Hello,

We sell science and building toys under our own name and have them made under contract. For next year we need a two-wheeled robot with a gripper, sold as a kit that children from eight years build with a screwdriver. Soldered and wired units may come ready made. We expect to sell 50,000 a year. It sits at the cheap end of robot kits, so cost matters a lot.

The robot drives on hard indoor floors at 0.2 m/s or more on fresh cells, turns on the spot, and grips and carries along things of up to 50 g. An empty drinks can, 66 mm across, must fit between the jaws. Children key in a sequence on the robot itself, or steer it from a phone. It has a face that lights up, it makes sounds, and some of its workings should be visible.

It may be at most 200 mm wide, 320 mm long with the gripper in any position, and 220 mm high, and weigh 1 kg with its cells. The supply is 6 V from cells sold in any shop. It draws about 2.5 W on average, and one set should last three hours of play.

It has to meet EN 71 and EN 62115, so the cell compartment opens only with a tool and its screws stay in the cover. Our own tests press with 110 N on the top and on the open gripper, pull the gripper with 70 N, and push a wheel rim sideways with 50 N. Children will force the jaws by hand and carry the robot by one of them. A reversed cell or a lead in the wrong place must do no harm.

Our contract factory is an ordinary toy maker. It stamps sheet metal, casts zinc, moulds plastics and rubbers, prints, welds plastics and fits circuit boards, and it buys motors, springs and fasteners from catalogues.

Kind regards

## Design

**Speed sets the wheels, the can sets the gripper**

A cheap plastic gearmotor of 120:1 turns at 50 rpm on 6 V. A 60 mm wheel would then give only 0.16 m/s. A wheel of 96 mm gives 0.048 m x 5.24 rad/s = 0.25 m/s, so I take that.

I expect a mass of 905 g, or 8.9 N. Rolling at a resistance of 5% needs about 11 N mm at each wheel, against a rated 100 N mm. If the robot drives into a wall, the tyres slip at about 0.6 x 4.4 N x 48 mm = 130 N mm. That is above the rating but below the stall torque of 300 N mm, so the wheels spin. If one jams, its motor draws up to 0.6 A, and the controller cuts it after half a second at 0.45 A. With about 0.15 A at no load, spinning wheels draw only 0.15 + 0.45 x 130 / 300 = 0.35 A, so it still needs a slower cut below that.

**Keeping it off its nose**

With a single caster at the back, a 50 g load held 190 mm ahead of the axle, in nearly closed jaws, would tip the robot forward unless its centre of mass lay at least 10.5 mm behind the axle. A narrow roller under the chin, 68 mm ahead, removes that condition. A second roller at the tail, 71 mm behind, stands 1 mm clear of the floor. The wheels keep their load. The body would rock by less than a degree, but stretching the tyres over their drums adds about 0.8 mm to their radius and makes it about two.

**Two motors that pass each other**

Each gearmotor is 45 mm deep and starts 39 mm from the middle, so two in line would overlap by 12 mm. Moving them apart would widen the robot by more than that. Instead I turn the two units to different angles about the axle. Their motor axes lie 24.6 mm apart and the cans are 20 mm across at most, which leaves over 4 mm between them. The robot stays 177 mm wide.

**A wheel that a child leans on**

A push of 50 N on the rim, 44 mm from the axle, gives 2.2 N m. The flatted plastic motor shaft has a section modulus of about 10 mm³, so a wheel fixed straight to it would load it to over 200 MPa. I therefore put an acetal hub between them. Its 10.2 mm journal runs in a bore of the chassis almost 16 mm long. The weakest section is the 8 mm hexagon that drives the wheel, at 2,200 / 53 = about 42 MPa; acetal yields near 65. The hub is looser on the shaft (0.4 mm) than in its bearing (0.2 mm), so the gearbox takes only torque.

**Jaws that do not squeeze the can out**

Jaws on one pivot each are simplest. Opened for a 66 mm can that stands 72 mm ahead of the pivots, each pad would lean outward by about 28 degrees. With a friction of 0.3 anything above 17 degrees pushes the can away. I use a four-bar linkage on each side: a 40 mm crank and a 38.4 mm guide link. The small difference turns the jaw in by 5.4 degrees over the 57 degree stroke, and the pads start splayed by 5.3, so they meet flat.

Open, the pads are 70 mm apart. The jaws travel forward as they close, so the robot grows from 260 to about 285 mm long.

Two 22-tooth gears, pressed on the cranks, tie the sides together, and one 288:1 gearmotor drives both through a 12-tooth pinion. The controller ends a grip at 0.15 N m on the crank. Nearly closed, where the lever is worst, a pad moves 65 mm per radian of the crank, so each presses with 0.15 / (2 x 0.065) = 1.2 N. Two pads at a friction of 0.3 hold 0.7 N, against 0.5 N for 50 g.

**When the jaws are forced**

An inward push of 70 N at the tip of a fully open jaw puts about 1 N m on the crank and 0.53 N m on the motor shaft, whose peak is 0.3. Cutting the current does not help, because the child pushes from outside. So the pinion sits on a slipping clutch: two crowns of twelve shallow ridges, pressed together by 26 N. I estimate that it slips at 146 N mm for a friction of 0.2, which is about 0.27 N m at the crank.

In the opening direction a wall meets each crank about 14.5 mm from its axis. A push of 55 N on an open jaw bends the crank to about 45 MPa there. An outward pull of 70 N at the tip puts 191 N into the guide link, hence the 3 mm steel pin through two ears of the jaw carrier.

**Which cells**

Three hours at 2.5 W is 7.5 Wh. Four AAA cells give roughly half of that at this current. Four C cells would add nearly 190 g and pass the 1 kg limit. Four AA cells give about 7 to 8 Wh and weigh 92 g. They stand two by two in the sloping tail, behind a door with two M2.5 screws. Each screw has a waist of 1.8 mm behind its thread and sits in a neck of 2.1 mm, so it stays in the door. Ribs beside each plus contact stand 0.5 mm above it, and the flat end of a reversed cell never touches.

**Leads, board and face**

The main board lies behind nine silicone keys, with the controller, Bluetooth module and four H-bridges. Three bridges drive motors and one the speaker. The motor and battery leads rise into the head; no lead crosses a moving joint. The six leads have six different plugs. The keypad cover and both gripper plates are translucent and show the works.

**Halves that open sideways**

At 50,000 a year injection moulding pays for every plastic piece. Axle bores, motor bosses and screw wells all run across the robot. I therefore split chassis, shell and head into left and right halves, and the mould's own opening forms these features. A front and back split would need side cores for each of them.

Cases are ABS with walls of 2.5 mm. Hubs, cranks, gears and links are acetal because they run dry. The pinion is PA6, the eye lenses are polycarbonate, and the tyres are a soft TPE stretched over their drums. Motors, cells, contacts, speaker, switch, plugs, pins and screws are bought.

**Building and service**

The factory solders the boards, welds the tail roller and presses together the gripper. The child screws a shell half to each chassis half and adds hubs and motors. Gripper, battery box, rollers and face go into the left side, and the right side closes over them. Then the keypad goes in, the leads are plugged in and the head closes with three screws. Wheels, cells and door come last. Each wheel comes off by one screw under a snap-in cap.

**Check against the brief**

- **Size:** met, at 177 x 285 x 195 mm with the jaws closed, within 200 x 320 x 220.
- **Mass:** not shown yet. An estimate of 905 g is less than a tenth below 1 kg, so the pieces' masses must be added up and a sample weighed.
- **Speed:** met, at 0.25 m/s on fresh cells against 0.2. It falls as they run down.
- **Turning on the spot:** to be tested. Each wheel has its own motor, but the chin roller has to slide sideways.
- **Can:** met, with 2 mm a side.
- **Carrying 50 g:** to be tested, as the grip has little in reserve. The gripper does not lift, and its jaws stand 66 mm above the floor, so lower things have to be handed to it. The buyer has yet to say whether that will do; if not, the jaws must sit lower.
- **Visible works:** met, as the gears show through the gripper plates.
- **Face, keys, phone and sound:** to be tested. Keys, speaker and mouth lamps are drawn, but the boards' circuits and the eye lamps aren't in the model yet, and the software and the phone's app are still to be written.
- **Supply:** 6 V is met. The mean draw of 2.5 W and three hours of play are to be tested. The cells may fall short of 7.5 Wh, so the draw must first be added up.
- **110 N on the head and the open gripper, 70 N pull, 50 N on a rim, carrying by one jaw:** to be tested. On paper the hub's hexagon and the crank's arm stay below yield in plain bending. The notch at the hexagon's foot, the twist in the arm, the head and the lift by one jaw are still to be worked out.
- **Forced jaws:** to be tested. For a friction of 0.1 to 0.3 the clutch slips anywhere from 96 to 257 N mm. A complete grip takes 150 x 12 / 22 = 82 N mm. With a spring of 19 N the clutch could slip at 70 N mm, before the grip is complete, hence the 26 N. The high end is still below the motor's peak of 300, though forced jaws load the gears more than with the weaker spring.
- **Cell door and reversed cell:** met by the captive screws and the ribs.
- **Wrong plug:** to be tested, since a narrow plug might be forced into a wider socket. If it can, that socket must be of another series.
- **EN 71 and EN 62115:** to be tested.
- **Building by children from eight:** to be tested. Besides screws and plugs, they lay leads into their forks and pull on the tyres.
- **Cost:** not costed. The moulds for 36 different pieces must be priced before release, and a target asked of the buyer.

Two more weak spots stay open. The chin clears the floor by only 1.2 mm, so rugs and sills stop the robot. There are no encoders either: run time sets the distance, and a replayed sequence drifts. Unless the buyer agrees to both, the chin must rise and the wheels need encoders.

design.py (build123d, millimetres) builds the pieces and their assembly, and ends with product, the parts list, where each made piece names the folder of its shop programs. Part 1 of 3:

FILE: design.py
"""Two-wheeled kit robot with a gripper. It looks toward -y; its left side is +x."""
import math
from functools import cache

from build123d import *


# ---------------------------------------------------------------- mouldings and screws
CASE_WALL = 2.5
WALL = 2
THIN_WALL = 1.8
RIB = 1.3
DRAFT = 1
FINE_DRAFT = 0.6  # ribs, bosses, bores and notches
PLAY = 0.2
LEAD_IN, BORE_LEAD = 0.6, 0.3  # at the mouths of pockets, and of small bores
LIP_HEIGHT = 1.4  # tongue along each centre seam
LIP_PLAY = 0.05
FLOAT = 0.15  # of boards and lenses between two pieces that seat on each other
GATE_ROOM = 0.5  # for the vestige of a gate at a rim that lies in a seat
PILOT, CLEARANCE, BOSS, HEAD_ROOM = 2.08, 2.9, 5.5, 5.3  # for tapping screws of 2.6
SMALL_PILOT, SMALL_CLEARANCE, SMALL_BOSS, SMALL_HEAD_ROOM = 1.75, 2.5, 4.6, 4.6  # for tapping screws of 2.2
SCREW_FLOOR = 2
BOARD = 1.6
LEAD_D = 1.1

# ---------------------------------------------------------------- wheels; z is the axle, from the middle of the tread
WHEEL_R, WHEEL_WIDTH, TRACK = 48, 34, 143
SHOULDER_R, TYRE_LIP_R, TYRE_LIP = 46.2, 43.4, 1.6
CHANNEL_WIDTH, CHANNEL_DEPTH, STUDS, STUD_D, STUD_RING_D = 7.5, 0.5, 12, 9.5, 15
DRUM_R, DRUM_WALL, DRUM_TAPER, DRUM_FLANGE = 45.4, 2.2, 0.35, 1.2
TYRE_STRETCH = 0.02  # it is moulded that much smaller than the drum, and pulled on from outside
DRUM_WEB = -9.2  # inner face of the spokes
DRUM_HUB_END, DRUM_HUB_R, DRUM_RIB = -13.5, 7, 6
DISC_R, DISC_RIM, DISC_FLOOR, DISC_WALL = 43, 16, 2, 2.2
SLOTS, SLOT_WIDTH, SLOT_FROM, SLOT_TO, SLOT_TURN = 6, 2.8, 16, 39, 22
CAP_D, CAP_HEIGHT, CAP_SEAT, CAP_WELL_D = 26, 2.2, 1.2, 8.3
PRY_WIDTH, PRY_HEIGHT, PRY_DEPTH = 4, 1.2, 3.5  # a notch for a blade under the cap's rim
PRONG_WIDTH, PRONG_THICKNESS, PRONG_BARB, PRONG_LEDGE = 3, 1.15, 0.42, DRUM_WEB + WALL + THIN_WALL
DISC_PIN = (0, 4.2)  # it clocks the disc on the drum
WHEEL_TURN = {1: -24, -1: 20}
HUB_D, HUB_FLANGE_D, HUB_FLANGE, HUB_HEX = 10.2, 15, 1.5, 8

# ---------------------------------------------------------------- bought gearmotor; z is its shaft, y runs toward the motor
BOX_WIDTH, BOX_LENGTH, BOX_DEPTH, BOX_NOSE = 22.8, 42, 14, 11.2
MOTOR_AT, MOTOR_DEPTH = 22.3, 45
MOUNT_HOLES = [(-8.9, -8.7), (8.9, -8.7)]
TAB_HOLE, TAB_THICKNESS = (0, 34.2), 2.5
SHAFT_D, SHAFT_FLATS, SHAFT_LENGTH = 5.4, 3.7, 8.5
SOCKET_FROM, SOCKET_PLAY = 1.3, 0.4  # a hub is looser on this shaft than in its bearing, so the gearbox takes only torque
MOTOR_TAGS = [(-7, MOTOR_AT + 3, -42.5), (7, MOTOR_AT + 3, -42.5)]
WHEEL_BOX_X = 39
WHEEL_BOX_ANGLE = {1: 155, -1: 88}  # turned apart, so that the two motors pass

# ---------------------------------------------------------------- white shell; outlines are (y, z, corner radius) at the seam
SHELL_HALF = 52
SHELL_FOOT = 36
FACE_AT, FACE_LEAN, FACE_PROUD = (-41.3, 143.3), 23, 5.7


def on_front(z):
    """The point (y, z) of the sloping front at that height."""
    return (FACE_AT[0] + FACE_PROUD / math.cos(math.radians(FACE_LEAN)) + (z - FACE_AT[1]) * math.tan(math.radians(FACE_LEAN)), z)


SHELL_SIDE = [(-70, SHELL_FOOT), (-63.3, 91.5, 16), (*on_front(101), 9), (*on_front(196), 9), (-0.3, 193.6), (-1.3, 178, 40),
              (-18, 121, 16), (30, 108.5, 60), (52, 95, 18), (52.5, 70), (30, 70), (30, SHELL_FOOT)]
SHELL_FRONT = [(-9, 20), (SHELL_HALF, 20), (SHELL_HALF, 88, 120), (44.2, 181.5, 10), (28, 201), (-9, 201)]  # (x, z, radius)
SHELL_EDGE_R = 3.5
ARCH_R = 55.5
CHIN_NOTCH = (39.3, 42.6)  # half width, top
GRIP_WINDOW = 28
SHELL_TAIL_Z, SHELL_SILL_Z = 85.5, 95.2  # the band under the keypad ends in a blunt land below and above
KEYPAD_NOTCH = (32.2, 9, 47.7)  # half width, from y, to y
FACE_LEAD_NOTCH = (13, 146, 159)  # half width, from z, to z
SHELL_SCREWS = [(4, 185.5), (-7.5, 126.5)]  # under the head
SHELL_PEGS, SHELL_PEG_D = [(-33, 98), (29, 97)], 3.4
FOOT_SCREW, FOOT_SEAT, FOOT_CUP_D = (-60, 48), 41, 9  # a screw from inside the chassis keeps the foot from gaping
DIMPLE_AT, DIMPLE_D, DIMPLE_DEPTH = (-28, 116), 3, 0.3
# the two halves of the head bear on these ribs, and so hold the shell's shoulders together
HEAD_STOPS = [((-7, 165), (-2.2, 163.7)), ((3, 114.5), (3.8, 118.5)), ((18, 110.5), (18.8, 114))]

# ---------------------------------------------------------------- head
HEAD_SIDE = [(-24, 108), (36.5, 96), (33.2, 122, 80), (37.8, 165, 25), (51, 186.2), (-8, 193.3)]
HEAD_FOOT, HEAD_BROW = (44, 105), (41.6, 179)  # (x, z) of its side
HEAD_TOP_R, HEAD_BACK_R = 10, 3.6
HEAD_SCREWS = [(38.7, 179.6), (3.2, 175.5), (4.3, 134.3)]
HEAD_BOSS_MEET = 17  # x at which the right and left bosses meet
HEAD_TUBE_D = 7.7
SOUND_ROWS = [(6.3, 168.3, 5), (4.2, 164.5, 6), (6, 160.6, 6), (3.7, 156.8, 6)]  # first hole and count
SOUND_PITCH, SOUND_D, SOUND_SLOPE = 3.8, 1.6, -4
SPEAKER_AT, SPEAKER_D, SPEAKER_DEPTH, SPEAKER_X = (15.5, 159), 28, 5, 38.5
SPEAKER_TAGS, SPEAKER_TAG_Z = [(-2.5, 9.5), (2.5, 9.5)], 4
CLAMP_SPAN, CLAMP_ANGLE, CLAMP_THICKNESS, CLAMP_PRELOAD = 38, 72, 1.6, 0.25

# ---------------------------------------------------------------- chassis
CHASSIS_HALF, CHASSIS_FLOOR, CHASSIS_EDGE_R = 46.5, 22, 1.2
TAIL_TOP, TAIL_ANGLE = (54, 80.5), 60


def on_tail(s):
    """The point (y, z) that lies s down the sloping back."""
    return (TAIL_TOP[0] + s * math.cos(math.radians(TAIL_ANGLE)), TAIL_TOP[1] - s * math.sin(math.radians(TAIL_ANGLE)))


CHASSIS_SIDE = [(-41, CHASSIS_FLOOR), (50, CHASSIS_FLOOR), on_tail(15), on_tail(-14), (30, 102.5), (8, 107), (-27, 106), (-46, 101),
                (-61.3, 86), (-67.3, 37.5), (-55, 36.5)]
TAIL_SIDE = [on_tail(2), (35, 60), (35, 25), (64, 8.5, 7), (78, 8, 6), (*on_tail(60), 4)]
TAIL_FLANK = [(33, 61, 68), (22.3, 85.5, 26), (29.5, 50, 22)]
FORK_HALF, FORK_TOP, TAIL_EDGE_R, CHIN_EDGE_R = 14.5, 32, 1.5, 0.6
ROLLER_AT, ROLLER_R, ROLLER_HALF, ROLLER_EDGE_R, ROLLER_STUB_D = (71, 13.5), 12.5, 13.2, 7, 3.6
ROLLER_STUB_END, ROLLER_STEP = 17.5, 0.8
ROLLER_GUARD = [(54.5, 15.5), (58, 25.5), (68, 29), on_tail(53.5)]
ROLLER_NOTCH = [(56, 0), (56, 15.5), (59.2, 24.7), (68.3, 27.8), (79, FORK_TOP), (95, FORK_TOP + 0.3), (95, 0)]
THROAT_SIDE = [(-61.3 - 6 * (86 - z) / 48.5, z) for z in (48, 24)] + [(-38, 24), (-38, 48)]  # it opens the chin into the body
BROW_SIDE = [(-80, 19.5), (-38, 19.5), (-38, 42.2), (-74.3, 42.2)]  # upper tier of the chin
BROW_FACETS = [[(19.3, -79.7, 20), (21, -74, 42), (41.6, -69.7, 36)], [(19.3, -79.7, 20), (41.6, -69.7, 36), (36, -71.3, 20)],
               [(41.6, -69.7, 36), (36, -71.3, 20), (37, -40, 20)], [(21, -74, 42.2), (41.6, -69.7, 35.7), (41.6, -40, 35.7)]]
KEEL_SIDE = [(-77.3, 1.2, 3), (-63, 1.2, 20), (-24, 12.5, 6), (-12, 32), (-75, 32), (-78.7, 23)]  # lower tier of the chin
KEEL_FACETS = [[(18.5, -78.2, 19), (33.5, -71.3, 19.5), (12.8, -77.1, 2.5)], [(33.5, -71.3, 19), (13, -70, 1.2), (35, -40, 20)]]
CHIN_ROLLER_Y, CHIN_ROLLER_R, CHIN_ROLLER_WIDTH = -68, 5, 4
CHIN_SCREW = (-55, 12)
CHASSIS_SCREWS = [(-22, 32), (-19, 79), (22, 76), (66, 37.5)]  # behind the wheel and in the tail
CHASSIS_BOSS, COLLAR_D, COLLAR_LENGTH, COLLARS = 6.2, 9.2, 5, CHASSIS_SCREWS[1::2]  # two right bosses reach over the left ones and align the halves
LEAD_NOTCH = (33, 8)  # half width, from y
LEAD_FORK, LEAD_FORK_FROM, LEAD_SLOT, LEAD_PITCH = (14.5, 90), 18.5, 9, 1.2  # a slotted rib holds each half's leads away from the seam
HUB_COLLAR = SOCKET_FROM + HUB_FLANGE
BEARING_FROM, BEARING_END, CORED_BOSS = WHEEL_BOX_X + HUB_COLLAR + PLAY, TRACK / 2 + DRUM_HUB_END - PLAY, 9
GUSSETS, GUSSET_WIDTH, GUSSET_R, GUSSET_HEIGHT = 6, 1.6, 20, 8  # round each bearing, behind the wheel

# ---------------------------------------------------------------- battery; z stands out of the sloping back
DOOR_S, DOOR_WIDTH, DOOR_HEIGHT, DOOR_DEPTH, DOOR_R, DOOR_CHAMFER = 20, 44, 38, 17.5, 3.5, 2.6
SCALLOP = [(13.3, -8.5), (24, -14.5), (24, 14.5), (13.3, 8.5)]
SCALLOP_DEPTH, DOOR_SCREW_X, DOOR_RING_D, DOOR_EYES = 3.5, 16.5, 17, (3, 1.4)
CELL_D, CELL_LENGTH, CELL_PITCH = 14.3, 50.3, 15  # IEC LR6
CELL_BORE, CELL_WALL, BOX_MOUTH, BOX_FLANGE_Z = 14.6, 1.5, 8.5, -2.95
CONTACT_D, CONTACT_PLATE, CONTACT_BUTTON, CONTACT_SPRING, CONTACT_PEG_D = 7.6, 0.4, 2.2, 4.2, 2
EYELET_D, EYELET_HEAD_D, EYELET_HEAD = 3, 4.5, 0.5
CONTACT_PEGS = [(-1.8, 0), (1.8, 0)]
DOOR_INSIDE = DOOR_DEPTH - THIN_WALL
BOX_FLOOR = DOOR_INSIDE - 2 * CONTACT_PLATE - CONTACT_BUTTON - CONTACT_SPRING - CELL_LENGTH
BOX_FLOOR_WALL, BOX_FLANGE, BOX_SEAT_FROM = 1.6, (22.5, 19.5), 18  # half sizes of the flange; x at which the chassis' ribs take it
BOX_BOSS_D = 7  # round each door screw; the door's skirt slips over these bosses
# ribs beside each plus contact stop the flat end of a reversed cell short of it; the cap of a cell stands at least 1 proud
GUARD_AT, GUARD_LENGTH, GUARD_HEIGHT = 4.75, 5, CONTACT_PLATE + CONTACT_BUTTON + 0.5
# the door's screws are waisted; each is driven once through a neck narrower than its thread, and then stays in the door
DOOR_SCREW_D, DOOR_SCREW_LENGTH, DOOR_THREAD, DOOR_WAIST_D, NECK_D, NECK_LENGTH = 2.5, 20, 5, 1.8, 2.1, 2
NUT_FLATS, NUT_HEIGHT = 5, 2  # ISO 4032 M2.5, let into the flange of the box from behind

# ---------------------------------------------------------------- face; z stands out of it, from between the eyes
FACE_CHAMFER = 1.6
FACE_HALF = [(14.2, 38.6), (19.2, 43), (36.2, 43), (43.4, -41.6), (29, -41.6), (22.5, -35.2)]
EYE_X, EYE_OUTER_R, EYE_INNER_R, EYE_BAR = 18, 15, 10.9, 1
LENS_FLANGE, LENS_FEET, BAFFLE_WALL = 1.2, (45, 90, 135), 1.2
EYE_LAMPS = (22, 67, 113, 158)  # degrees round each arc
MOUTH_Y, MOUTH_X = -25.4, (-19.3, -12, -4.6, 4.6, 12, 19.3)
FACE_WINDOW = (34.3, -32, 27)  # half width, from, to
FACE_SCREWS = [(-28, 21), (28, 21), (-28, -24.5), (28, -24.5)]
FACE_BOARD_Z, FACE_BACK_Z = -4.9, -8.95  # front faces
FACE_BOARD = (33.3, -31, 26)
FACE_SOCKET = (0, 21, 0, 8, "PH")  # x, y, turn, ways, series

# ---------------------------------------------------------------- keypad; z stands out of it, from the middle key
KEYPAD_AT, KEYPAD_LEAN, COVER_DEPTH = (48.8, 139), 4.5, 19
COVER_HALF = [(31.2, 24, 4), (31.2, -44, 3), (10.5, -32.5)]
KEY_D, KEY_PROUD, ARROW_R = 7, 2.2, 5.8
ROUND_KEYS = [(0, 0), (-17.4, 11.2), (17.4, 11.2), (-17.4, -20.7), (17.4, -20.7)]
ARROW_PITCH = 11.8
SWITCH_Y, SWITCH_STEP, SWITCH_KNOB, SWITCH_BODY = -26, 2, 3.2, (13, 5.4, 5)
SWITCH_PINS = [(x, SWITCH_Y + y) for y in (-1.25, 1.25) for x in (-4, -2, 2, 4)]
COVER_SCREWS = [(-27, 8), (27, 11), (-27, -36.8), (27, -36.8)]
BOARD_SCREWS = [(-18.7, -6), (18.7, -6)]
BOARD_RESTS = [(-12, 17), (12, 17), (-18, -19), (12.5, -27)]
MAT, KEY_GIVE, MAT_LEGS = 1, 4.6, [(x, y) for x in (-9, 9) for y in (9.5, -9.5, -19.5)]
MAIN_BOARD_Z, KEY_SWITCH_HEIGHT, KEY_PLAY = -7.2, 2.5, 0.25  # PTS810
MAIN_BOARD = (26.4, -29.8, 20.5)  # half width, from, to
# No two leads have the same plug, and a motor is on the outer ways of its own. Each: x, y, turn, ways, series
SOCKETS = {"left": (-23.5, -0.7, 90, 2, "PH"), "grip": (-23.5, -11.5, 90, 3, "PH"), "right": (-23.5, -23, 90, 4, "PH"), "face": (23.5, -19, 90, 8, "PH"),
           "battery": (-13, -24.7, 180, 2, "XH"), "speaker": (23.5, -1.5, 90, 2, "EH")}
# JST PH, XH and EH: pitch, length beyond the outer pins, width, height, height with the plug, hole in the board
SERIES = {"PH": (2, 3.9, 4.5, 6, 8, 0.75), "XH": (2.5, 4.9, 5.75, 7, 9.8, 1), "EH": (2.5, 5, 3.8, 6, 8.1, 1)}
RESERVOIR_AT, RESERVOIR_ROOM = (0, -17), 7.5  # the tall capacitor
WING_Z, WING_HALF, WING = -COVER_DEPTH - WALL, 40, (-22, 0)
DISH, DISH_WALL, DISH_FLOOR = (28.8, -30.1, 4.4), 1.6, -14  # half width, from, to; the sockets stand out of its floor

# ---------------------------------------------------------------- gripper
GRIP_Z, PLATE_GAP, PLATE = 77.5, 22.2, 1.8
PLATE_WING, PLATE_WING_END, WING_TAPER, WING_POCKET = (-49, -36.5), 43.7, 1.2, 10
WING_FROM = PLATE_WING_END - WING_POCKET
PLATE_HALF = [(11.5, -104), (22.8, -92.5), (23.2, -84), (27.3, -79.5), (27.3, PLATE_WING[0]), (WING_FROM, PLATE_WING[0]),
              (PLATE_WING_END, PLATE_WING[0] + WING_TAPER), (PLATE_WING_END, PLATE_WING[1] - WING_TAPER), (WING_FROM, PLATE_WING[1])]
PLATE_SCREWS, POST_CORE, PILLAR_D, PILLAR_COLLAR = [(-23, -53.5), (23, -53.5), (-2, -41)], 13.2, 6, 2
PLATE_TRACKS = [[(7.2, -60), (7.2, -72.5), (9.5, -76), (5.5, -81), (5.5, -96.8)], [(13.6, -67.5), (11.8, -72), (14.8, -77), (9, -84), (9, -88.6)],
                [(17.8, -60), (17.8, -81.5), (14, -90.5)], [(20.2, -60), (20.2, -71)], [(22.6, -60), (22.6, -72)]]
PLATE_RINGS = [(5.5, -98.7, 1.9), (14, -65.5, 2), (9, -90, 1.4), (13.4, -93.6, 2.3)]
PLATE_EYE, TRACK_WIDTH, TRACK_DEPTH = (0, -79, 3.2), 0.7, 0.25
MODULE, GEAR_TEETH, GEAR_WIDTH, BACKLASH = 1, 22, 10, 0.15
GEAR_ADDENDUM, DEDENDUM, STRAIGHT_TEETH, TOOTH_LEAD = 1.15, 1.4, 8, 0.2  # long teeth stay in mesh whatever the play of the bearings
PINION_TEETH, PINION_SHIFT = 12, 0.25
GEAR_AT = (MODULE * GEAR_TEETH / 2, -65)
PINION_AT = (GEAR_AT[0], GEAR_AT[1] + MODULE * ((GEAR_TEETH + PINION_TEETH) / 2 + PINION_SHIFT))
CRANK, CRANK_ANGLE, CRANK_WIDTH, CRANK_THICKNESS, GRIP_RANGE = 40, 17, 8, 3, 57
CRANK_RECESS, CRANK_RECESS_FROM = 0.8, 14
CRANK_SHAFT_D, CRANK_FLATS, CRANK_PIN_D, GEAR_PRESS = 8, 5.6, 5, 0.08
JOURNAL_D, JOURNAL_CORE, CUP_D, CUP_HEIGHT = 5.2, 2.6, 8.4, 3.7  # each crank runs in a cup on either plate
CRANK_PIN = (GEAR_AT[0] + CRANK * math.cos(math.radians(CRANK_ANGLE)), GEAR_AT[1] - CRANK * math.sin(math.radians(CRANK_ANGLE)))
POST_AT, POST_D, POST_HALF = (5.5, -99), 6.8, 9.6
TIE_D = 4.6  # a screw from below ties the plates through each post
STOP_R = (13.6, 15.4)  # where a wall of the lower plate meets the back of each crank
LINK_PIN, LINK_PIN_D, LINK_PIN_LENGTH = (42, -111), 3, 14
LINK_HALF, LINK_THICKNESS, LINK_EYE_D = 5, 4.2, 6.4
CARRIER_HALF, EAR_HALF, CARRIER_END, JAW_SCREW = 4, 7.2, -118, (CRANK_PIN[0], -102)
CARRIER_WIDTH, CARRIER_INNER, EAR_FROM = 8, LINK_PIN[0] + LINK_EYE_D / 2 + 0.5, -103
EAR_EDGE, EAR_CORNER_R, EAR_PLAY = LINK_PIN[0] - LINK_EYE_D / 2, 0.5, 0.1  # a jaw's heel bears on this edge of both ears when it grips
PIN_CAP_D, PIN_CAP, PIN_CAP_FLOOR = 7.6, 3, 1.2
JAW_HALF, JAW_BACK, JAW_OUTSIDE, JAW_EDGE_R, JAW_BLEND = 11.5, -97, 56, 8, 0.8
JAW_HEEL, JAW_HOLLOW, JAW_PAD, JAW_TIP, JAW_NOSE = (32, -112.6), (42, -138), (35, -159), (36.2, -172), (JAW_OUTSIDE, -157)
JAW_GROOVES, JAW_RIBS = (-162.8, -166.6), (-132, -146)
GRIP_BOX_Z, GRIP_BOX_ANGLE = 57.5, 78
DOGS, DOG_HEIGHT, DOG_R, DOG_CREST = 12, 0.55, (4, 7), 2  # the crest in degrees; the flanks slope at 24 degrees
CLUTCH_D, CLUTCH_HUB_D, CLUTCH_FACE, STEM_D, STEM_TIP_D = 14.4, 9, 68.2, 4.2, 3
PINION_FLANGE, PINION_TOP, RETAINER_D, RETAINER_HEIGHT, RETAINER_STRIP = 70.5, 79.7, 9.7, 1.2, 0.3
SPRING_D, SPRING_WIRE, SPRING_COILS, SPRING_FITTED, SPRING_FREE = 7, 0.8, 3, 7, 11.6  # 26 N as fitted
LOWER_PLATE_Z, TOP_PLATE_Z = GRIP_Z - PLATE_GAP / 2, GRIP_Z + PLATE_GAP / 2  # their inner faces
CRANK_Z = GRIP_Z + CARRIER_HALF + PLAY

# ---------------------------------------------------------------- where the units lie
ACROSS, UP, DOWN = Vector(1, 0, 0), Vector(0, 0, 1), Vector(0, 0, -1)
SEAM = Plane.YZ


def leaning(at, angle, x_dir=1):
    """A plane through (y, z) whose normal stands angle above +y."""
    return Plane((0, *at), x_dir=(x_dir, 0, 0), z_dir=(0, math.cos(math.radians(angle)), math.sin(math.radians(angle))))


FACE = leaning(FACE_AT, 180 - FACE_LEAN)
KEYPAD = leaning(KEYPAD_AT, KEYPAD_LEAN, -1)
BATTERY = leaning(on_tail(DOOR_S), 90 - TAIL_ANGLE)
GRIP_BOX = Plane(Pos(*PINION_AT, GRIP_BOX_Z) * Rot(0, 0, GRIP_BOX_ANGLE))


def on_axle(side, x, angle=0):
    """A plane square to the axle that looks outward, with its y axis turned angle up from +y."""
    y_dir = Vector(0, math.cos(math.radians(angle)), math.sin(math.radians(angle)))
    return Plane((side * x, 0, WHEEL_R), x_dir=y_dir.cross(ACROSS * side), z_dir=ACROSS * side)


WHEEL = {side: on_axle(side, TRACK / 2, WHEEL_TURN[side] + 90) for side in (1, -1)}
WHEEL_BOX = {side: on_axle(side, WHEEL_BOX_X, WHEEL_BOX_ANGLE[side]) for side in (1, -1)}


def at(plane, *point):
    """A point of a unit, in the robot's coordinates."""
    return tuple(plane.from_local_coords(point))


def beside(plane, *point):
    """The same, as (y, z) in the side view."""
    return at(plane, *point)[1:]


BOX_STOP = beside(BATTERY, 0, 0, BOX_FLOOR - BOX_FLOOR_WALL - HEAD_TUBE_D / 2 - 0.3)  # a screw boss backs the battery box
CLAMP_SCREWS = [(SPEAKER_AT[0] + way * CLAMP_SPAN / 2 * math.cos(math.radians(CLAMP_ANGLE)),
                 SPEAKER_AT[1] + way * CLAMP_SPAN / 2 * math.sin(math.radians(CLAMP_ANGLE))) for way in (1, -1)]


# ---------------------------------------------------------------- sketches and features that many pieces use
def outline(corners, plane=Plane.XY, inset=0):
    """A sketch through corners (u, v) or (u, v, radius), drawn in by inset."""
    with BuildSketch(plane) as sketch:
        Polygon(*[corner[:2] for corner in corners], align=None)
        for u, v, *radius in corners:
            if radius:
                fillet(sketch.vertices().sort_by_distance((u, v, 0))[0], radius[0])
        if inset:
            offset(amount=-inset, kind=Kind.INTERSECTION)
    return sketch.sketch


def both_sides(half):
    """The corners of an outline that is symmetric about its v axis."""
    return half + [(-u, *rest) for u, *rest in reversed(half)]


def oblong(u0, u1, v0, v1, plane=Plane.XY, radius=0):
    return outline([(u, v, radius) if radius else (u, v) for u, v in ((u0, v0), (u1, v0), (u1, v1), (u0, v1))], plane)


def strip(points, width, plane=Plane.XY):
    """A sketch of even width with round ends along a row of points."""
    with BuildSketch(plane) as sketch:
        for a, b in zip(points, points[1:]):
            with Locations(((a[0] + b[0]) / 2, (a[1] + b[1]) / 2)):
                SlotCenterToCenter(math.dist(a, b), width, rotation=math.degrees(math.atan2(b[1] - a[1], b[0] - a[0])))
    return sketch.sketch


def level(z):
    return Plane.XY.offset(z)


def prism(sketch, height, draft=FINE_DRAFT):
    """The sketch pulled out by height, forward or back. Its walls lean in by draft, or out if that is negative."""
    solids = []
    for face in sketch.faces():
        way = face.normal_at() * math.copysign(1, height)
        solid = Solid.extrude(face, way * abs(height))
        walls = [wall for wall in solid.faces() if abs(wall.normal_at().dot(way)) < 0.5]
        solids.append(solid.draft(walls, Plane(face.center(), z_dir=way), draft) if draft else solid)
    return Part(solids)


def pin(start, way, d, length, draft=FINE_DRAFT, lead=0):
    """A round pin, boss or bore of diameter d at start, narrowing by draft; lead is the chamfer at its far end."""
    r, end = d / 2, d / 2 - length * math.tan(math.radians(draft))
    tip = [(end + lead * math.tan(math.radians(draft)), length - lead), (end - lead, length)] if lead else [(end, length)]
    return turned([(0, 0), (r, 0), *tip, (0, length)]).moved(Location(Plane(start, z_dir=way)))


def mouth(start, way, d, lead=BORE_LEAD):
    """The lead-in chamfer at the mouth of a bore."""
    return Solid.make_cone(d / 2 + lead, d / 2 - lead, 2 * lead, Plane(start, z_dir=way))


def turned(corners, angle=360):
    """The outline (r, z, corner radius) revolved about z."""
    with BuildPart() as part:
        revolve(outline(corners, Plane.XZ), Axis.Z, angle)
    return part.part


def cut(*tools):
    add(list(tools), mode=Mode.SUBTRACT)


def facet(points, inside, inset=0):
    """The plane through three points, looking away from inside and drawn in by inset."""
    a, b, c = map(Vector, points)
    normal = (b - a).cross(c - a).normalized()
    return Plane(a, z_dir=normal if normal.dot(a - Vector(inside)) > 0 else -normal).offset(-inset)


def flatted(d, flats, plane=Plane.XY):
    """A round section with two flats."""
    with BuildSketch(plane) as sketch:
        Circle(d / 2)
        Rectangle(2 * d, flats, mode=Mode.INTERSECT)
    return sketch.sketch


def hexagon(flats, plane=Plane.XY):
    with BuildSketch(plane) as sketch:
        RegularPolygon(flats / 2, 6, major_radius=False)
    return sketch.sketch


def rim_face(body):
    """The section of a half at the centre seam."""
    return Sketch([face for face in body.faces().filter_by(SEAM) if abs(face.center().X) < 1e-4])


def seam_lip(skin, side):
    """The tongue of a left half, or the rebate for it in a right half."""
    if side > 0:
        tongue = rim_face(skin(CASE_WALL / 2 + LIP_PLAY)) - rim_face(skin(CASE_WALL))
        for face in tongue.faces():
            lip = Solid.extrude(face, ACROSS * -LIP_HEIGHT)
            rim = lip.faces().sort_by(Axis.X)[0].outer_wire().edges()
            add(lip.chamfer(BORE_LEAD, None, [edge for edge in rim if 1 < edge.length < 2 * ARCH_R]))  # a lead-in, except in the shell's wheel arch
    else:
        rebate = rim_face(skin(CASE_WALL / 2 - LIP_PLAY)) - rim_face(skin(CASE_WALL + PLAY))
        cut(*[Solid.extrude(face, ACROSS * (LIP_HEIGHT + PLAY)) for face in rebate.faces()])


def notch(corners, half_width):
    """A window that opens from the centre seam; corners are (y, z)."""
    return prism(outline(corners, SEAM.offset(-WALL)), half_width + WALL)


def span(y0, y1, z0, z1):
    return [(y0, z0), (y1, z0), (y1, z1), (y0, z1)]


def pocket_frame(corners, start, length, floor=None):
    """Four ribs that rise from a side wall to x = start and take the end of a wing. The pocket has a chamfered mouth, and narrows to the corners floor."""
    mouth_plane, floor_plane = SEAM.offset(start), SEAM.offset(start + length)
    with BuildPart() as frame:
        add(prism(outline(corners, mouth_plane, -RIB), length, -FINE_DRAFT))
        loft([outline(corners, mouth_plane, -LEAD_IN), outline(corners, mouth_plane.offset(2 * LEAD_IN)),
              outline(floor, floor_plane) if floor else outline(corners, floor_plane, length * math.tan(math.radians(FINE_DRAFT)))], ruled=True, mode=Mode.SUBTRACT)
    return frame.part


def sided(part, side):
    """Halves are drawn as left ones."""
    return part if side > 0 else part.mirror(SEAM)


def side_edges(body, chosen):
    """The edges where the side of a half meets those of its other faces that chosen(normal, centre) picks."""
    sides = {edge for face in body.faces() if face.normal_at().X > 0.2 for edge in face.edges()}
    return [edge for face in body.faces() if abs(face.normal_at().X) < 0.1 and chosen(face.normal_at(), face.center())
            for edge in face.edges() if edge in sides]


# ---------------------------------------------------------------- white shell
@cache
def shell_skin(inset=0):
    with BuildPart() as skin:
        add(prism(outline(SHELL_SIDE, SEAM, inset), SHELL_HALF + 1, DRAFT))
        extrude(outline(SHELL_FRONT, Plane.XZ, inset), 100, both=True, mode=Mode.INTERSECT)
        fillet(side_edges(skin.part, lambda normal, centre: normal.Y < -0.1 or normal.Z > 0.9 and centre.Z > 190), SHELL_EDGE_R - inset)
        cut(pin((SHELL_HALF + 1, 0, WHEEL_R), -ACROSS, 2 * (ARCH_R + inset), SHELL_HALF + 2, DRAFT))
    return skin.part


def head_tube_d(x):
    return HEAD_TUBE_D + 2 * (HEAD_BOSS_MEET - x) * math.tan(math.radians(FINE_DRAFT))


def head_inside(z):
    """How far the inner face of the head's side lies from the seam."""
    return HEAD_FOOT[0] + (HEAD_BROW[0] - HEAD_FOOT[0]) * (z - HEAD_FOOT[1]) / (HEAD_BROW[1] - HEAD_FOOT[1]) - CASE_WALL


def shell_notches():
    """The windows for chassis, chin, gripper, face, keypad and face lead."""
    half_window, low, high = FACE_WINDOW
    return [
        prism(outline(CHASSIS_SIDE, SEAM.offset(-CASE_WALL), -0.3), CHASSIS_HALF + CASE_WALL + PLAY, DRAFT),
        prism(outline([(-67.5, 39), (-68.6, 30), (-50, 30), (-50, 39)], SEAM.offset(-CASE_WALL)), CHASSIS_HALF + CASE_WALL + PLAY, DRAFT),
        notch(span(40, 60, 60, SHELL_TAIL_Z), CHASSIS_HALF + PLAY),
        notch(span(-75, -50, 30, CHIN_NOTCH[1] + 0.3), CHIN_NOTCH[0]),
        notch(span(-70, -56, LOWER_PLATE_Z - PLATE - 0.5, TOP_PLATE_Z + PLATE + 0.5), GRIP_WINDOW),
        notch([beside(FACE, 0, y, z) for y, z in span(low - 0.5, high + 0.5, -11, -2)], half_window),
        notch(span(*KEYPAD_NOTCH[1:], 90, 118), KEYPAD_NOTCH[0]),
        notch(span(40, 60, SHELL_SILL_Z, 118), KEYPAD_NOTCH[0]),
        notch(span(-16, -4, *FACE_LEAD_NOTCH[1:]), FACE_LEAD_NOTCH[0]),
    ]


def shell_half(side):
    ring_d = head_tube_d(-WALL) + 0.3
    with BuildPart() as half:
        add(shell_skin())
        # lugs under the head: two rings for its tubes, and the screws that close the shell
        with BuildSketch(SEAM) as lugs:
            add(strip([(-2, HEAD_SCREWS[1][1]), HEAD_SCREWS[1]], ring_d + 4))
            add(strip([(-13, 133), HEAD_SCREWS[2]], ring_d + 4))
            add(outline([(-3, 177), (SHELL_SCREWS[0][0] + 3.3, 177), (SHELL_SCREWS[0][0] + 3.3, 189, 3), (-3, 189)]))
            add(outline([(-15, 134), (-15, 123), (-9, 119), (SHELL_SCREWS[1][0] + 4, 119), (SHELL_SCREWS[1][0] + 4, 134)]))
        add(prism(lugs.sketch, WALL, 0))
        if side > 0:
            add([pin((0, *screw), ACROSS, BOSS, 9) for screw in SHELL_SCREWS])
        add([prism(strip(ends, RIB + 0.8, SEAM), head_inside(ends[1][1]) - PLAY) for ends in HEAD_STOPS])
        cut(shell_skin(CASE_WALL))
        seam_lip(shell_skin, side)
        cut(*shell_notches())
        cut(*[pin((-1, *screw), ACROSS, ring_d, CASE_WALL + 2, 0) for screw in HEAD_SCREWS[1:]])
        cut(*[pin((0, *screw), ACROSS, PILOT if side > 0 else CLEARANCE, 11) for screw in SHELL_SCREWS])
        # a screw boss and two dowels go into the chassis
        add(pin((FOOT_SEAT, *FOOT_SCREW), ACROSS, BOSS, SHELL_HALF - FOOT_SEAT - 1.5, -FINE_DRAFT))
        cut(pin((FOOT_SEAT, *FOOT_SCREW), ACROSS, PILOT, SHELL_HALF - CASE_WALL - FOOT_SEAT))
        add([pin((SHELL_HALF - 1.2 - max(z - 88, 0) / 12, y, z), -ACROSS, SHELL_PEG_D, 7, 0, 0.5) for y, z in SHELL_PEGS])
        cut(pin((SHELL_HALF, *DIMPLE_AT), -ACROSS, DIMPLE_D, 6, 0) - shell_skin(DIMPLE_DEPTH))
    return sided(half.part, side)


def make_shell_left():
    return shell_half(1)


def make_shell_right():
    return shell_half(-1)


# ---------------------------------------------------------------- head
@cache
def head_skin(inset=0):
    flank = [(*HEAD_FOOT[:1], 0, HEAD_FOOT[1]), (HEAD_FOOT[0], 10, HEAD_FOOT[1]), (HEAD_BROW[0], 0, HEAD_BROW[1])]
    with BuildPart() as skin:
        add(prism(outline(HEAD_SIDE, SEAM, inset), HEAD_FOOT[0] + 2, DRAFT))
        split(bisect_by=facet(flank, (0, 0, 150), inset), keep=Keep.BOTTOM)
        fillet(side_edges(skin.part, lambda normal, centre: normal.Z > 0.9), HEAD_TOP_R - inset)
        back = {edge for face in skin.faces() if face.normal_at().Y > 0.5 for edge in face.edges()}
        others = {edge for face in skin.faces() if face.normal_at().X > 0.2 or face.normal_at().Z > 0.9 for edge in face.edges()}
        fillet(back & others, HEAD_BACK_R - inset)
    return skin.part


def sound_holes():
    return [(y + k * SOUND_PITCH, z + k * SOUND_PITCH * math.tan(math.radians(SOUND_SLOPE))) for y, z, count in SOUND_ROWS for k in range(count)]


def head_counterbores():
    return [pin((-HEAD_BOSS_MEET + SCREW_FLOOR, *screw), ACROSS, HEAD_ROOM, 70, -FINE_DRAFT) for screw in HEAD_SCREWS]


def keypad_pocket():
    """It takes a wing of the keypad. Toward the head's back it has two ribs in place of a wall."""
    low, high, start = WING[0] - PLAY, WING[1] + PLAY, WING_HALF - 4
    pitch = (high - low + RIB) / 3

    def side_view(*sides):
        return [beside(KEYPAD, 0, y, z) for y, z in span(*sides)]

    with BuildPart() as pocket:
        add(pocket_frame(side_view(low, high, WING_Z - WALL - PLAY, WING_Z + PLAY), start, 10))
        add(prism(outline(side_view(low - RIB, high + RIB, WING_Z + RIB, WING_Z + 6), SEAM.offset(start)), 10, -FINE_DRAFT))
        for y in (low + k * pitch for k in range(3)):
            cut(prism(outline(side_view(y + PLAY, y + pitch - RIB - PLAY, WING_Z - 1, WING_Z + 7), SEAM.offset(start)), 10))
    return pocket.part


def head_half(side):
    with BuildPart() as half:
        add(head_skin())
        cut(head_skin(CASE_WALL))
        with BuildPart(mode=Mode.PRIVATE) as fittings:
            add([pin((side * HEAD_BOSS_MEET, *screw), ACROSS, BOSS if side > 0 else HEAD_TUBE_D, 70, -FINE_DRAFT) for screw in HEAD_SCREWS])
            add(keypad_pocket())
            if side < 0:
                # the speaker's seat and the bosses of its clamp
                add(pin((SPEAKER_X - 2, *SPEAKER_AT), ACROSS, SPEAKER_D + 3, 9, -FINE_DRAFT))
                add([pin((SPEAKER_X - SPEAKER_DEPTH, *screw), ACROSS, BOSS, 12, -FINE_DRAFT) for screw in CLAMP_SCREWS])
                add(prism(strip(CLAMP_SCREWS, 2 * RIB, SEAM.offset(SPEAKER_X - 2)), 9, 0))
                cut(pin((SPEAKER_X, *SPEAKER_AT), -ACROSS, SPEAKER_D + 0.3, 3, 0), pin((SPEAKER_X - 1, *SPEAKER_AT), ACROSS, SPEAKER_D - 1.6, 9, 0))
            add(head_skin(CASE_WALL / 2 + LIP_PLAY).fuse(Solid.make_box(HEAD_BOSS_MEET + 1, 70, 70, Plane((-HEAD_BOSS_MEET - 1, -15, 125)))), mode=Mode.INTERSECT)
        add(fittings.part)
        y, z = HEAD_SCREWS[0]  # this boss is tied to the corner
        if side < 0:
            add(prism(outline([(y - 2.5, z - 1), (y - 2.5, z + 12), (y + 16, z + 12), (y + 9, z - 8.5)], SEAM), 50, -FINE_DRAFT) & head_skin(1))
            cut(pin((0, y + 4.9, z + 3.1), ACROSS, 3.8, 30))
        else:
            add(prism(strip([(y, z), (y + 6, z - 3.7)], 3.5, SEAM.offset(HEAD_BOSS_MEET)), 30, -FINE_DRAFT) & head_skin(1))
        seam_lip(head_skin, side)
        # the white shell's outline, and the window for the keypad
        cut(prism(outline(SHELL_SIDE, SEAM.offset(-CASE_WALL), -PLAY), SHELL_HALF, DRAFT))
        cut(notch([beside(KEYPAD, 0, y, z) for y, z in span(-50, COVER_HALF[0][1] + 0.9, -COVER_DEPTH - 1.5, 5)], COVER_HALF[0][0] + 0.6))
        if side > 0:
            cut(*[pin((HEAD_BOSS_MEET, *screw), ACROSS, PILOT, head_inside(screw[1]) - HEAD_BOSS_MEET - 2) for screw in HEAD_SCREWS])
        else:
            cut(*head_counterbores(), *[pin((-HEAD_BOSS_MEET, *screw), ACROSS, CLEARANCE, 3, 0) for screw in HEAD_SCREWS])
            cut(*[pin((SPEAKER_X, *hole), ACROSS, SOUND_D, 7, 0) for hole in sound_holes()])
            cut(*[pin((SPEAKER_X - SPEAKER_DEPTH, *screw), ACROSS, PILOT, 6.8) for screw in CLAMP_SCREWS])
    return sided(half.part, side)


def make_head_left():
    return head_half(1)


def make_head_right():
    return head_half(-1)


def make_speaker_clamp():
    """A leaf across the speaker's magnet; its pad bends it by the preload."""
    with BuildPart() as clamp:
        ends = [(-CLAMP_SPAN / 2, 0), (CLAMP_SPAN / 2, 0)]
        extrude(strip(ends, 7), CLAMP_THICKNESS)
        add(pin((0, 0, 0), DOWN, 5, CLAMP_PRELOAD, 0))
        with Locations(*[(*end, CLAMP_THICKNESS) for end in ends]):
            Hole(CLEARANCE / 2)
    return clamp.part


# ---------------------------------------------------------------- chassis
def creases(body):
    """The sharp edges of a half, other than those in the seam."""
    def sharp(edge):
        first, second = (face.normal_at(edge @ 0.5) for face in body.faces() if edge in face.edges())
        return first.get_angle(second) > 5

    return [edge for edge in body.edges() if (edge @ 0.5).X > 0.1 and sharp(edge)]


def faceted(side_view, facets, inside, inset, edge_r=0):
    with BuildPart() as block:
        add(prism(outline(side_view, SEAM, inset), CHASSIS_HALF - inset, DRAFT))
        for points in facets:
            split(bisect_by=facet(points, inside, inset), keep=Keep.BOTTOM)
        if edge_r and not inset:
            fillet(creases(block.part), edge_r)
    return block.part


@cache
def chassis_skin(inset=0):
    with BuildPart() as skin:
        add(prism(outline(CHASSIS_SIDE, SEAM, inset), CHASSIS_HALF - inset, DRAFT))
        if not inset:
            fillet(side_edges(skin.part, lambda normal, centre: True), CHASSIS_EDGE_R)
        add(faceted(TAIL_SIDE, [TAIL_FLANK], (0, 60, 40), inset, TAIL_EDGE_R))
        add(faceted(BROW_SIDE, BROW_FACETS, (0, -55, 30), inset, CHIN_EDGE_R))
        if inset:
            add(faceted(THROAT_SIDE, BROW_FACETS[2:3], (0, -55, 30), inset))
        add(faceted(KEEL_SIDE, KEEL_FACETS, (0, -55, 15), inset, CHIN_EDGE_R).intersect(faceted(span(-90, 0, -5, 36), BROW_FACETS[:3], (0, -55, 30), inset + 0.7)))
    return skin.part


def chassis_screws():
    return [*CHASSIS_SCREWS, BOX_STOP, CHIN_SCREW]


def chassis_counterbores(side):
    """The screws go in from the right; the left bosses are cored from outside."""
    if side > 0:
        return [pin((CORED_BOSS, *screw), ACROSS, 3.6, 45, -FINE_DRAFT) for screw in chassis_screws()[:-1]]
    return [pin((SCREW_FLOOR, *screw), ACROSS, HEAD_ROOM, 50, -FINE_DRAFT) for screw in chassis_screws()]


def foot_well():
    """It encloses the well for the shell's boss, which a pin in the cavity forms."""
    return pin((FOOT_SEAT, *FOOT_SCREW), ACROSS, BOSS + RIB, CHASSIS_HALF - FOOT_SEAT, 0)


def chassis_boss_d(side, screw):
    if side > 0:
        return HEAD_TUBE_D if screw == BOX_STOP else CHASSIS_BOSS
    return COLLAR_D if screw in COLLARS else HEAD_TUBE_D


def wing_pocket(z):
    """It takes the tapered wing of the gripper plate whose underside is at z."""
    (front, back), start, length = PLATE_WING, WING_FROM - 2 * LEAD_IN, WING_POCKET + 2 * LEAD_IN + 0.5
    taper = WING_TAPER * (WING_POCKET + 0.5) / WING_POCKET
    return pocket_frame(span(front - 0.1, back + 0.1, z - 0.25, z + PLATE + 0.25), start, length,
                        span(front - 0.1 + taper, back + 0.1 - taper, z - 0.1, z + PLATE + 0.1))


def box_seat():
    """A channel that takes the flange of the battery box, and shuts its nut in."""
    half, back = BOX_FLANGE[1] + PLAY, BOX_FLANGE_Z - WALL - PLAY
    return pocket_frame([beside(BATTERY, 0, y, z) for y, z in span(-half, half, back, -1)], BOX_SEAT_FROM, CHASSIS_HALF - BOX_SEAT_FROM)


def gussets():
    with BuildPart() as ribs:
        with PolarLocations(0, GUSSETS):
            add(prism(oblong(HUB_D / 2 + 1, GUSSET_R + 1, -GUSSET_WIDTH / 2, GUSSET_WIDTH / 2), GUSSET_HEIGHT))
        add(turned([(0, 0), (GUSSET_R, 0), (GUSSET_R, 0.6), (HUB_D / 2 + 3, GUSSET_HEIGHT), (0, GUSSET_HEIGHT)]), mode=Mode.INTERSECT)
    return ribs.part.moved(Location(on_axle(1, CHASSIS_HALF)))


def lead_fork():
    (y, z), tip, half = LEAD_FORK, LEAD_FORK_FROM, LEAD_D / 2
    with BuildPart() as fork:
        add(prism(outline(span(y - 3, y + 3, z - RIB / 2, z + RIB / 2), SEAM.offset(tip)), CHASSIS_HALF - tip, -FINE_DRAFT))
        slot = [(half + 1, tip), (half + 0.1, tip + 1), (half, tip + LEAD_SLOT)]
        extrude(outline([(x, y + u) for u, x in both_sides(slot)], level(z)), RIB, both=True, mode=Mode.SUBTRACT)
    return fork.part

def chassis_half(side):
    box = WHEEL_BOX[side]
    mounts, tab = [beside(box, *hole, 0) for hole in MOUNT_HOLES], beside(box, *TAB_HOLE, 0)
    axle, roller, chin_roller = (0, WHEEL_R), ROLLER_AT, (CHIN_ROLLER_Y, CHIN_ROLLER_R)
    horn = COVER_HALF[1][1]
    with BuildPart() as half:
        add(chassis_skin())
        cut(chassis_skin(CASE_WALL))
        with BuildPart(mode=Mode.PRIVATE) as fittings:
            add([pin((0, *screw), ACROSS, chassis_boss_d(side, screw), 50, -FINE_DRAFT) for screw in chassis_screws()])
            add(pin((FOOT_SEAT - SCREW_FLOOR, *FOOT_SCREW), ACROSS, FOOT_CUP_D, 8, -FINE_DRAFT))
            add([pin((WHEEL_BOX_X, *boss), ACROSS, SMALL_BOSS, 9, -FINE_DRAFT) for boss in (*mounts, tab)])
            add(pin((ROLLER_HALF + 0.3, *roller), ACROSS, ROLLER_STUB_D + 3.4, 15, -FINE_DRAFT))
            add(pin((CHIN_ROLLER_WIDTH / 2 + 0.3, *chin_roller), ACROSS, 6, 20, -FINE_DRAFT))
            add(prism(strip(ROLLER_GUARD, RIB, SEAM), 40, -FINE_DRAFT))
            add([wing_pocket(LOWER_PLATE_Z - PLATE), wing_pocket(TOP_PLATE_Z), box_seat(), lead_fork()])
            add(prism(strip([beside(KEYPAD, 0, horn - 1, z) for z in (-28, 0)], 2.2, SEAM), 50, -FINE_DRAFT))  # shelf under the keypad
            add(prism(strip([(-46, 30), *CHASSIS_SCREWS[:1], BOX_STOP, (45, 52)], RIB, SEAM.offset(WHEEL_BOX_X + 1)), 6, -FINE_DRAFT))
            add(prism(strip([(-36, 68), *CHASSIS_SCREWS[1:3], (50, 76)], RIB, SEAM.offset(WHEEL_BOX_X + 1)), 6, -FINE_DRAFT))
            add(chassis_skin(CASE_WALL / 2 + LIP_PLAY), mode=Mode.INTERSECT)
        add(fittings.part)
        seam_lip(chassis_skin, side)
        if side < 0:
            for screw in COLLARS:
                rim = (-COLLAR_LENGTH, *screw)
                add(pin((0, *screw), -ACROSS, COLLAR_D - PLAY, COLLAR_LENGTH))
                cut(pin(rim, ACROSS, CHASSIS_BOSS + 0.3, COLLAR_LENGTH), mouth(rim, ACROSS, CHASSIS_BOSS + 0.3, LEAD_IN))
        add(pin((WHEEL_BOX_X, *tab), -ACROSS, 1.9, TAB_THICKNESS, 0, 0.3))
        add([pin((CHASSIS_HALF - 1, *axle), way, HUB_D + 4.4, abs(end - CHASSIS_HALF + 1)) for way, end in ((ACROSS, BEARING_END), (-ACROSS, BEARING_FROM))])
        add(gussets())
        cut(pin((BEARING_FROM, *axle), ACROSS, HUB_D + PLAY, BEARING_END - BEARING_FROM), mouth((BEARING_FROM, *axle), ACROSS, HUB_D + PLAY))
        # windows for the gripper, the leads, the battery box and both rollers
        box_half = CELL_PITCH / 2 + CELL_BORE / 2 + CELL_WALL + 1
        cut(notch(span(-70, -36, LOWER_PLATE_Z - PLATE - 4, 110), GRIP_WINDOW),
            notch([(LEAD_NOTCH[1], 97), *[beside(KEYPAD, 0, horn - 0.4, z) for z in (-32, 3)], (55, 112), (LEAD_NOTCH[1], 112)], LEAD_NOTCH[0]),
            notch([beside(BATTERY, 0, y, z) for y, z in span(-box_half, box_half, -4, 4)], DOOR_SCREW_X + 4),
            notch(ROLLER_NOTCH, FORK_HALF - 1),
            notch(span(CHIN_ROLLER_Y - CHIN_ROLLER_R - 0.4, CHIN_ROLLER_Y + CHIN_ROLLER_R + 0.4, -1, 7), CHIN_ROLLER_WIDTH / 2 + 0.3))
        cut(*chassis_counterbores(side), *[pin((0, *screw), ACROSS, PILOT if side > 0 else CLEARANCE, 10) for screw in chassis_screws()])
        cut(*[pin((WHEEL_BOX_X, *boss), ACROSS, SMALL_PILOT, 6) for boss in mounts])
        for start, d, depth in (((ROLLER_HALF + 0.3, *roller), ROLLER_STUB_D + 0.3, ROLLER_STUB_END + 0.5 - ROLLER_HALF),
                                ((CHIN_ROLLER_WIDTH / 2 + 0.3, *chin_roller), 3.3, 4.9)):
            cut(pin(start, ACROSS, d, depth), mouth(start, ACROSS, d, LEAD_IN))
        cut(*[pin((CHASSIS_HALF - 3, *peg), ACROSS, SHELL_PEG_D + 0.3, 4, 0) for peg in SHELL_PEGS])
        cut(pin((FOOT_SEAT, *FOOT_SCREW), ACROSS, BOSS + 0.3, 8, -FINE_DRAFT), pin((FOOT_SEAT, *FOOT_SCREW), -ACROSS, CLEARANCE, SCREW_FLOOR, 0))
    return sided(half.part, side)


def make_chassis_left():
    return chassis_half(1)


def make_chassis_right():
    return chassis_half(-1)


def make_roller_half():
    """A cup with a stub axle; z runs outward from the seam. Half of its rim is a tongue and half a rebate, so two alike locate each other."""
    end, inner, step = ROLLER_HALF - 0.6, ROLLER_R - WALL, ROLLER_R - WALL / 2
    with BuildPart() as half:
        add(turned([(0, 0), (ROLLER_R, 0), (ROLLER_R - 0.25, end, ROLLER_EDGE_R), (3, end), (3, ROLLER_HALF), (0, ROLLER_HALF)]))
        add(pin((0, 0, ROLLER_HALF), UP, ROLLER_STUB_D, ROLLER_STUB_END - ROLLER_HALF, lead=0.3))
        cut(turned([(2.7, 0), (inner, 0), (inner - 0.22, end - WALL, ROLLER_EDGE_R - WALL), (2.9, end - WALL)]), pin((0, 0, 0), UP, 3, end - WALL, DRAFT))
        add(turned(span(inner, step - 0.05, -ROLLER_STEP, 0), 176).rotate(Axis.Z, 2))
        cut(turned(span(inner - 1, step + 0.05, 0, ROLLER_STEP + PLAY), 180).rotate(Axis.Z, 180))
    return half.part


def make_chin_roller():
    with BuildPart() as roller:
        half = CHIN_ROLLER_WIDTH / 2
        add(turned([(0, 0), (CHIN_ROLLER_R, 0), (CHIN_ROLLER_R - 0.05, half, 0.6), (3.6, half), (3.5, 0.8), (2.4, 0.8), (2.3, half), (1.5, half),
                    (1.5, half + 4), (1.1, half + 4.4), (0, half + 4.4)]))
        mirror(about=Plane.XY)
    return roller.part


# ---------------------------------------------------------------- wheels
def tread_arc(drop=0):
    edge = WHEEL_WIDTH / 2
    return (SHOULDER_R - drop, -edge), (WHEEL_R - drop, 0), (SHOULDER_R - drop, edge)


def make_tyre():
    half, inner, bore = WHEEL_WIDTH / 2, WHEEL_WIDTH / 2 - TYRE_LIP, DRUM_R * (1 - TYRE_STRETCH)
    with BuildPart() as tyre:
        with BuildSketch(Plane.XZ) as section:
            with BuildLine():
                ThreePointArc(*tread_arc())
                Polyline(tread_arc()[2], (TYRE_LIP_R, half), (TYRE_LIP_R, inner), (bore - DRUM_TAPER, inner), (bore, -half), tread_arc()[0])
            make_face()
            for corner, radius in zip(section.vertices().group_by(Axis.X)[-1].sort_by(Axis.Y), (0.6, 1.5)):
                fillet(section.vertices().sort_by_distance(corner)[0], radius)
        revolve(axis=Axis.Z)
        with BuildPart(mode=Mode.SUBTRACT):
            # a shallow channel that widens round each stud
            Cylinder(WHEEL_R + 1, CHANNEL_WIDTH)
            spokes = [Vector(1, 0, 0).rotate(Axis.Z, 360 * k / STUDS) for k in range(STUDS)]
            add([pin(way * (WHEEL_R - 3), way, STUD_RING_D, 5, 0) for way in spokes])
            cut(*[pin(way * (WHEEL_R - 3), way, STUD_D, 5, 0) for way in spokes])
            with BuildSketch(Plane.XZ):
                with BuildLine():
                    ThreePointArc(*tread_arc(CHANNEL_DEPTH))
                    Polyline(tread_arc(CHANNEL_DEPTH)[2], (0, half), (0, -half), tread_arc(CHANNEL_DEPTH)[0])
                make_face()
            revolve(axis=Axis.Z, mode=Mode.SUBTRACT)
    return tyre.part


def make_drum():
    half, web_top = WHEEL_WIDTH / 2 - TYRE_LIP, DRUM_WEB + WALL
    inner, flange = DRUM_R - DRUM_WALL, -WHEEL_WIDTH / 2
    with BuildPart() as drum:
        add(turned([(0, DRUM_HUB_END), (DRUM_HUB_R, DRUM_HUB_END), (DRUM_HUB_R + 0.2, DRUM_WEB), (inner - 0.3, DRUM_WEB), (inner - 0.15, flange - DRUM_FLANGE),
                    (DRUM_R + 0.6, flange - DRUM_FLANGE), (DRUM_R + 0.6, flange), (DRUM_R, flange), (DRUM_R - DRUM_TAPER, half), (DISC_R + 0.5, half),
                    (inner - 0.3, web_top), (0, web_top)]))
        with BuildSketch(level(DRUM_WEB)):
            with PolarLocations(20, SLOTS, 30):
                Circle(6.5)
        extrude(amount=WALL, mode=Mode.SUBTRACT)
        with PolarLocations(0, SLOTS):
            add(prism(oblong(DRUM_HUB_R - 1, inner, -0.75, 0.75, level(DRUM_WEB)), -DRUM_RIB))
        cut(pin((0, 0, DRUM_HUB_END), DOWN, 2 * DRUM_HUB_R + 3, DRUM_RIB, 0))  # room for the bearing
        with BuildPart():
            with PolarLocations(0, SLOTS):
                add(prism(oblong(7, inner + 0.5, -0.8, 0.8, level(web_top)), 18))
            cut(turned([(0, -3.5), (14, -3.5), (inner + 1, 10), (inner + 1, 12), (0, 12)]))  # these ribs stay behind the disc
        cut(prism(hexagon(HUB_HEX + 0.25, level(DRUM_HUB_END)), DRUM_WEB - DRUM_HUB_END))
        cut(pin((0, 0, DRUM_WEB), UP, CLEARANCE, WALL, 0), pin((*DISC_PIN, web_top), DOWN, 1.7, 1.1, 0))
    return drum.part


def disc_skin():
    """A hollow cone; the axle screw clamps the floor of its hub on the drum."""
    seat, floor, bore = CAP_D / 2 + GATE_ROOM, DRUM_WEB + WALL, CAP_WELL_D / 2
    below = CAP_SEAT
    return turned([(0, floor), (bore + 1.6, floor), (bore + 1.75, below - DISC_WALL), (seat + 0.3, below - DISC_WALL), (DISC_R, DISC_RIM - DISC_WALL),
                   (DISC_R, DISC_RIM), (DISC_R - 0.8, DISC_RIM), (seat, DISC_FLOOR), (seat, below), (bore + 0.7, below), (bore + 0.08, below - 0.8),
                   (bore, floor + THIN_WALL), (0, floor + THIN_WALL)])


def make_disc():
    floor = DRUM_WEB + WALL
    with BuildPart() as disc:
        add(disc_skin())
        cut(pin((0, 0, floor), UP, CLEARANCE, THIN_WALL, 0))
        add(pin((*DISC_PIN, floor), DOWN, 1.5, 0.9, 0))
        # two windows in the floor of the hub; the cap's prongs catch under their outer edges
        half, inner = PRONG_WIDTH / 2 + PLAY, CAP_WELL_D / 2 - PRONG_THICKNESS - PRONG_BARB - 0.1
        with PolarLocations(0, 2):
            add(prism(oblong(inner, CAP_WELL_D, -half, half, level(floor)), THIN_WALL, 0), mode=Mode.SUBTRACT)
        with BuildSketch(level(DISC_RIM)) as slots:
            with PolarLocations((SLOT_FROM + SLOT_TO) / 2, SLOTS, SLOT_TURN):
                SlotOverall(SLOT_TO - SLOT_FROM, SLOT_WIDTH + 0.1)
        cut(prism(slots.sketch, -DISC_RIM - DISC_WALL))
    return disc.part


def pry_notch():
    return prism(oblong(-PRY_WIDTH / 2, PRY_WIDTH / 2, -CAP_D / 2 - 1, PRY_DEPTH - CAP_D / 2), PRY_HEIGHT)


def make_hub_cap():
    """Two prongs catch in the disc. Their backs slope at 60 degrees, so a blade in the notch under the rim lifts the cap off."""
    r, shank, catch = CAP_D / 2, CAP_WELL_D / 2 - 0.05, PRONG_LEDGE - CAP_SEAT - 0.05
    crest, tip = catch - PRONG_BARB * math.tan(math.radians(30)), DRUM_WEB + WALL - CAP_SEAT + 0.15
    with BuildPart() as cap:
        add(turned([(0, 0), (shank + 0.07, 0), (shank, catch), (shank + PRONG_BARB, crest), (shank + PRONG_BARB, crest - 0.2), (shank - 0.1, tip), (0, tip)]))
        with BuildSketch() as prongs:
            with GridLocations(2 * (shank - PRONG_THICKNESS) + CAP_WELL_D, 0, 2, 1):
                Rectangle(CAP_WELL_D, PRONG_WIDTH)
        add(prism(prongs.sketch, tip), mode=Mode.INTERSECT)
        add(turned([(0, 0), (r, 0), (r, CAP_HEIGHT, 1), (0, CAP_HEIGHT)]))
        cut(pry_notch())
    return cap.part


def prong_room(way):
    """The room above a barb of the cap, which a side core forms."""
    return Pos(way * (CAP_WELL_D / 2 - 0.6 + CAP_D), 0, 0) * Box(2 * CAP_D, PRONG_WIDTH, CAP_SEAT - PRONG_LEDGE + 0.4, align=(Align.CENTER, Align.CENTER, Align.MAX))


def make_wheel_hub():
    """It sits on the gearmotor's shaft and runs in the chassis; z is measured from the gearbox. Its flange and the drum take the thrust."""
    shoulder, end = BEARING_END - WHEEL_BOX_X, TRACK / 2 + DRUM_WEB - WHEEL_BOX_X
    with BuildPart() as hub:
        add(prism(hexagon(HUB_HEX, level(shoulder)), end - shoulder))
        chamfer(hub.edges().group_by(Axis.Z)[-1], 0.4)
        add([turned(span(0, HUB_FLANGE_D / 2, SOCKET_FROM, HUB_COLLAR)), pin((0, 0, HUB_COLLAR), UP, HUB_D, shoulder - HUB_COLLAR, lead=0.25)])
        cut(shaft_socket(), mouth((0, 0, SOCKET_FROM), UP, SHAFT_D + SOCKET_PLAY))
        cut(pin((0, 0, end), DOWN, PILOT, 9.5), pin((0, 0, SHAFT_LENGTH), UP, SHAFT_FLATS - 0.1, end - SHAFT_LENGTH - 11))
    return hub.part


def shaft_socket():
    return prism(flatted(SHAFT_D + SOCKET_PLAY, SHAFT_FLATS + SOCKET_PLAY, level(SOCKET_FROM)), SHAFT_LENGTH + 0.8 - SOCKET_FROM)


# ---------------------------------------------------------------- battery
CELL_PLACES = [(1, 1), (-1, 1), (-1, -1), (1, -1)]  # in series, in this order; the first and third have their plus at the door
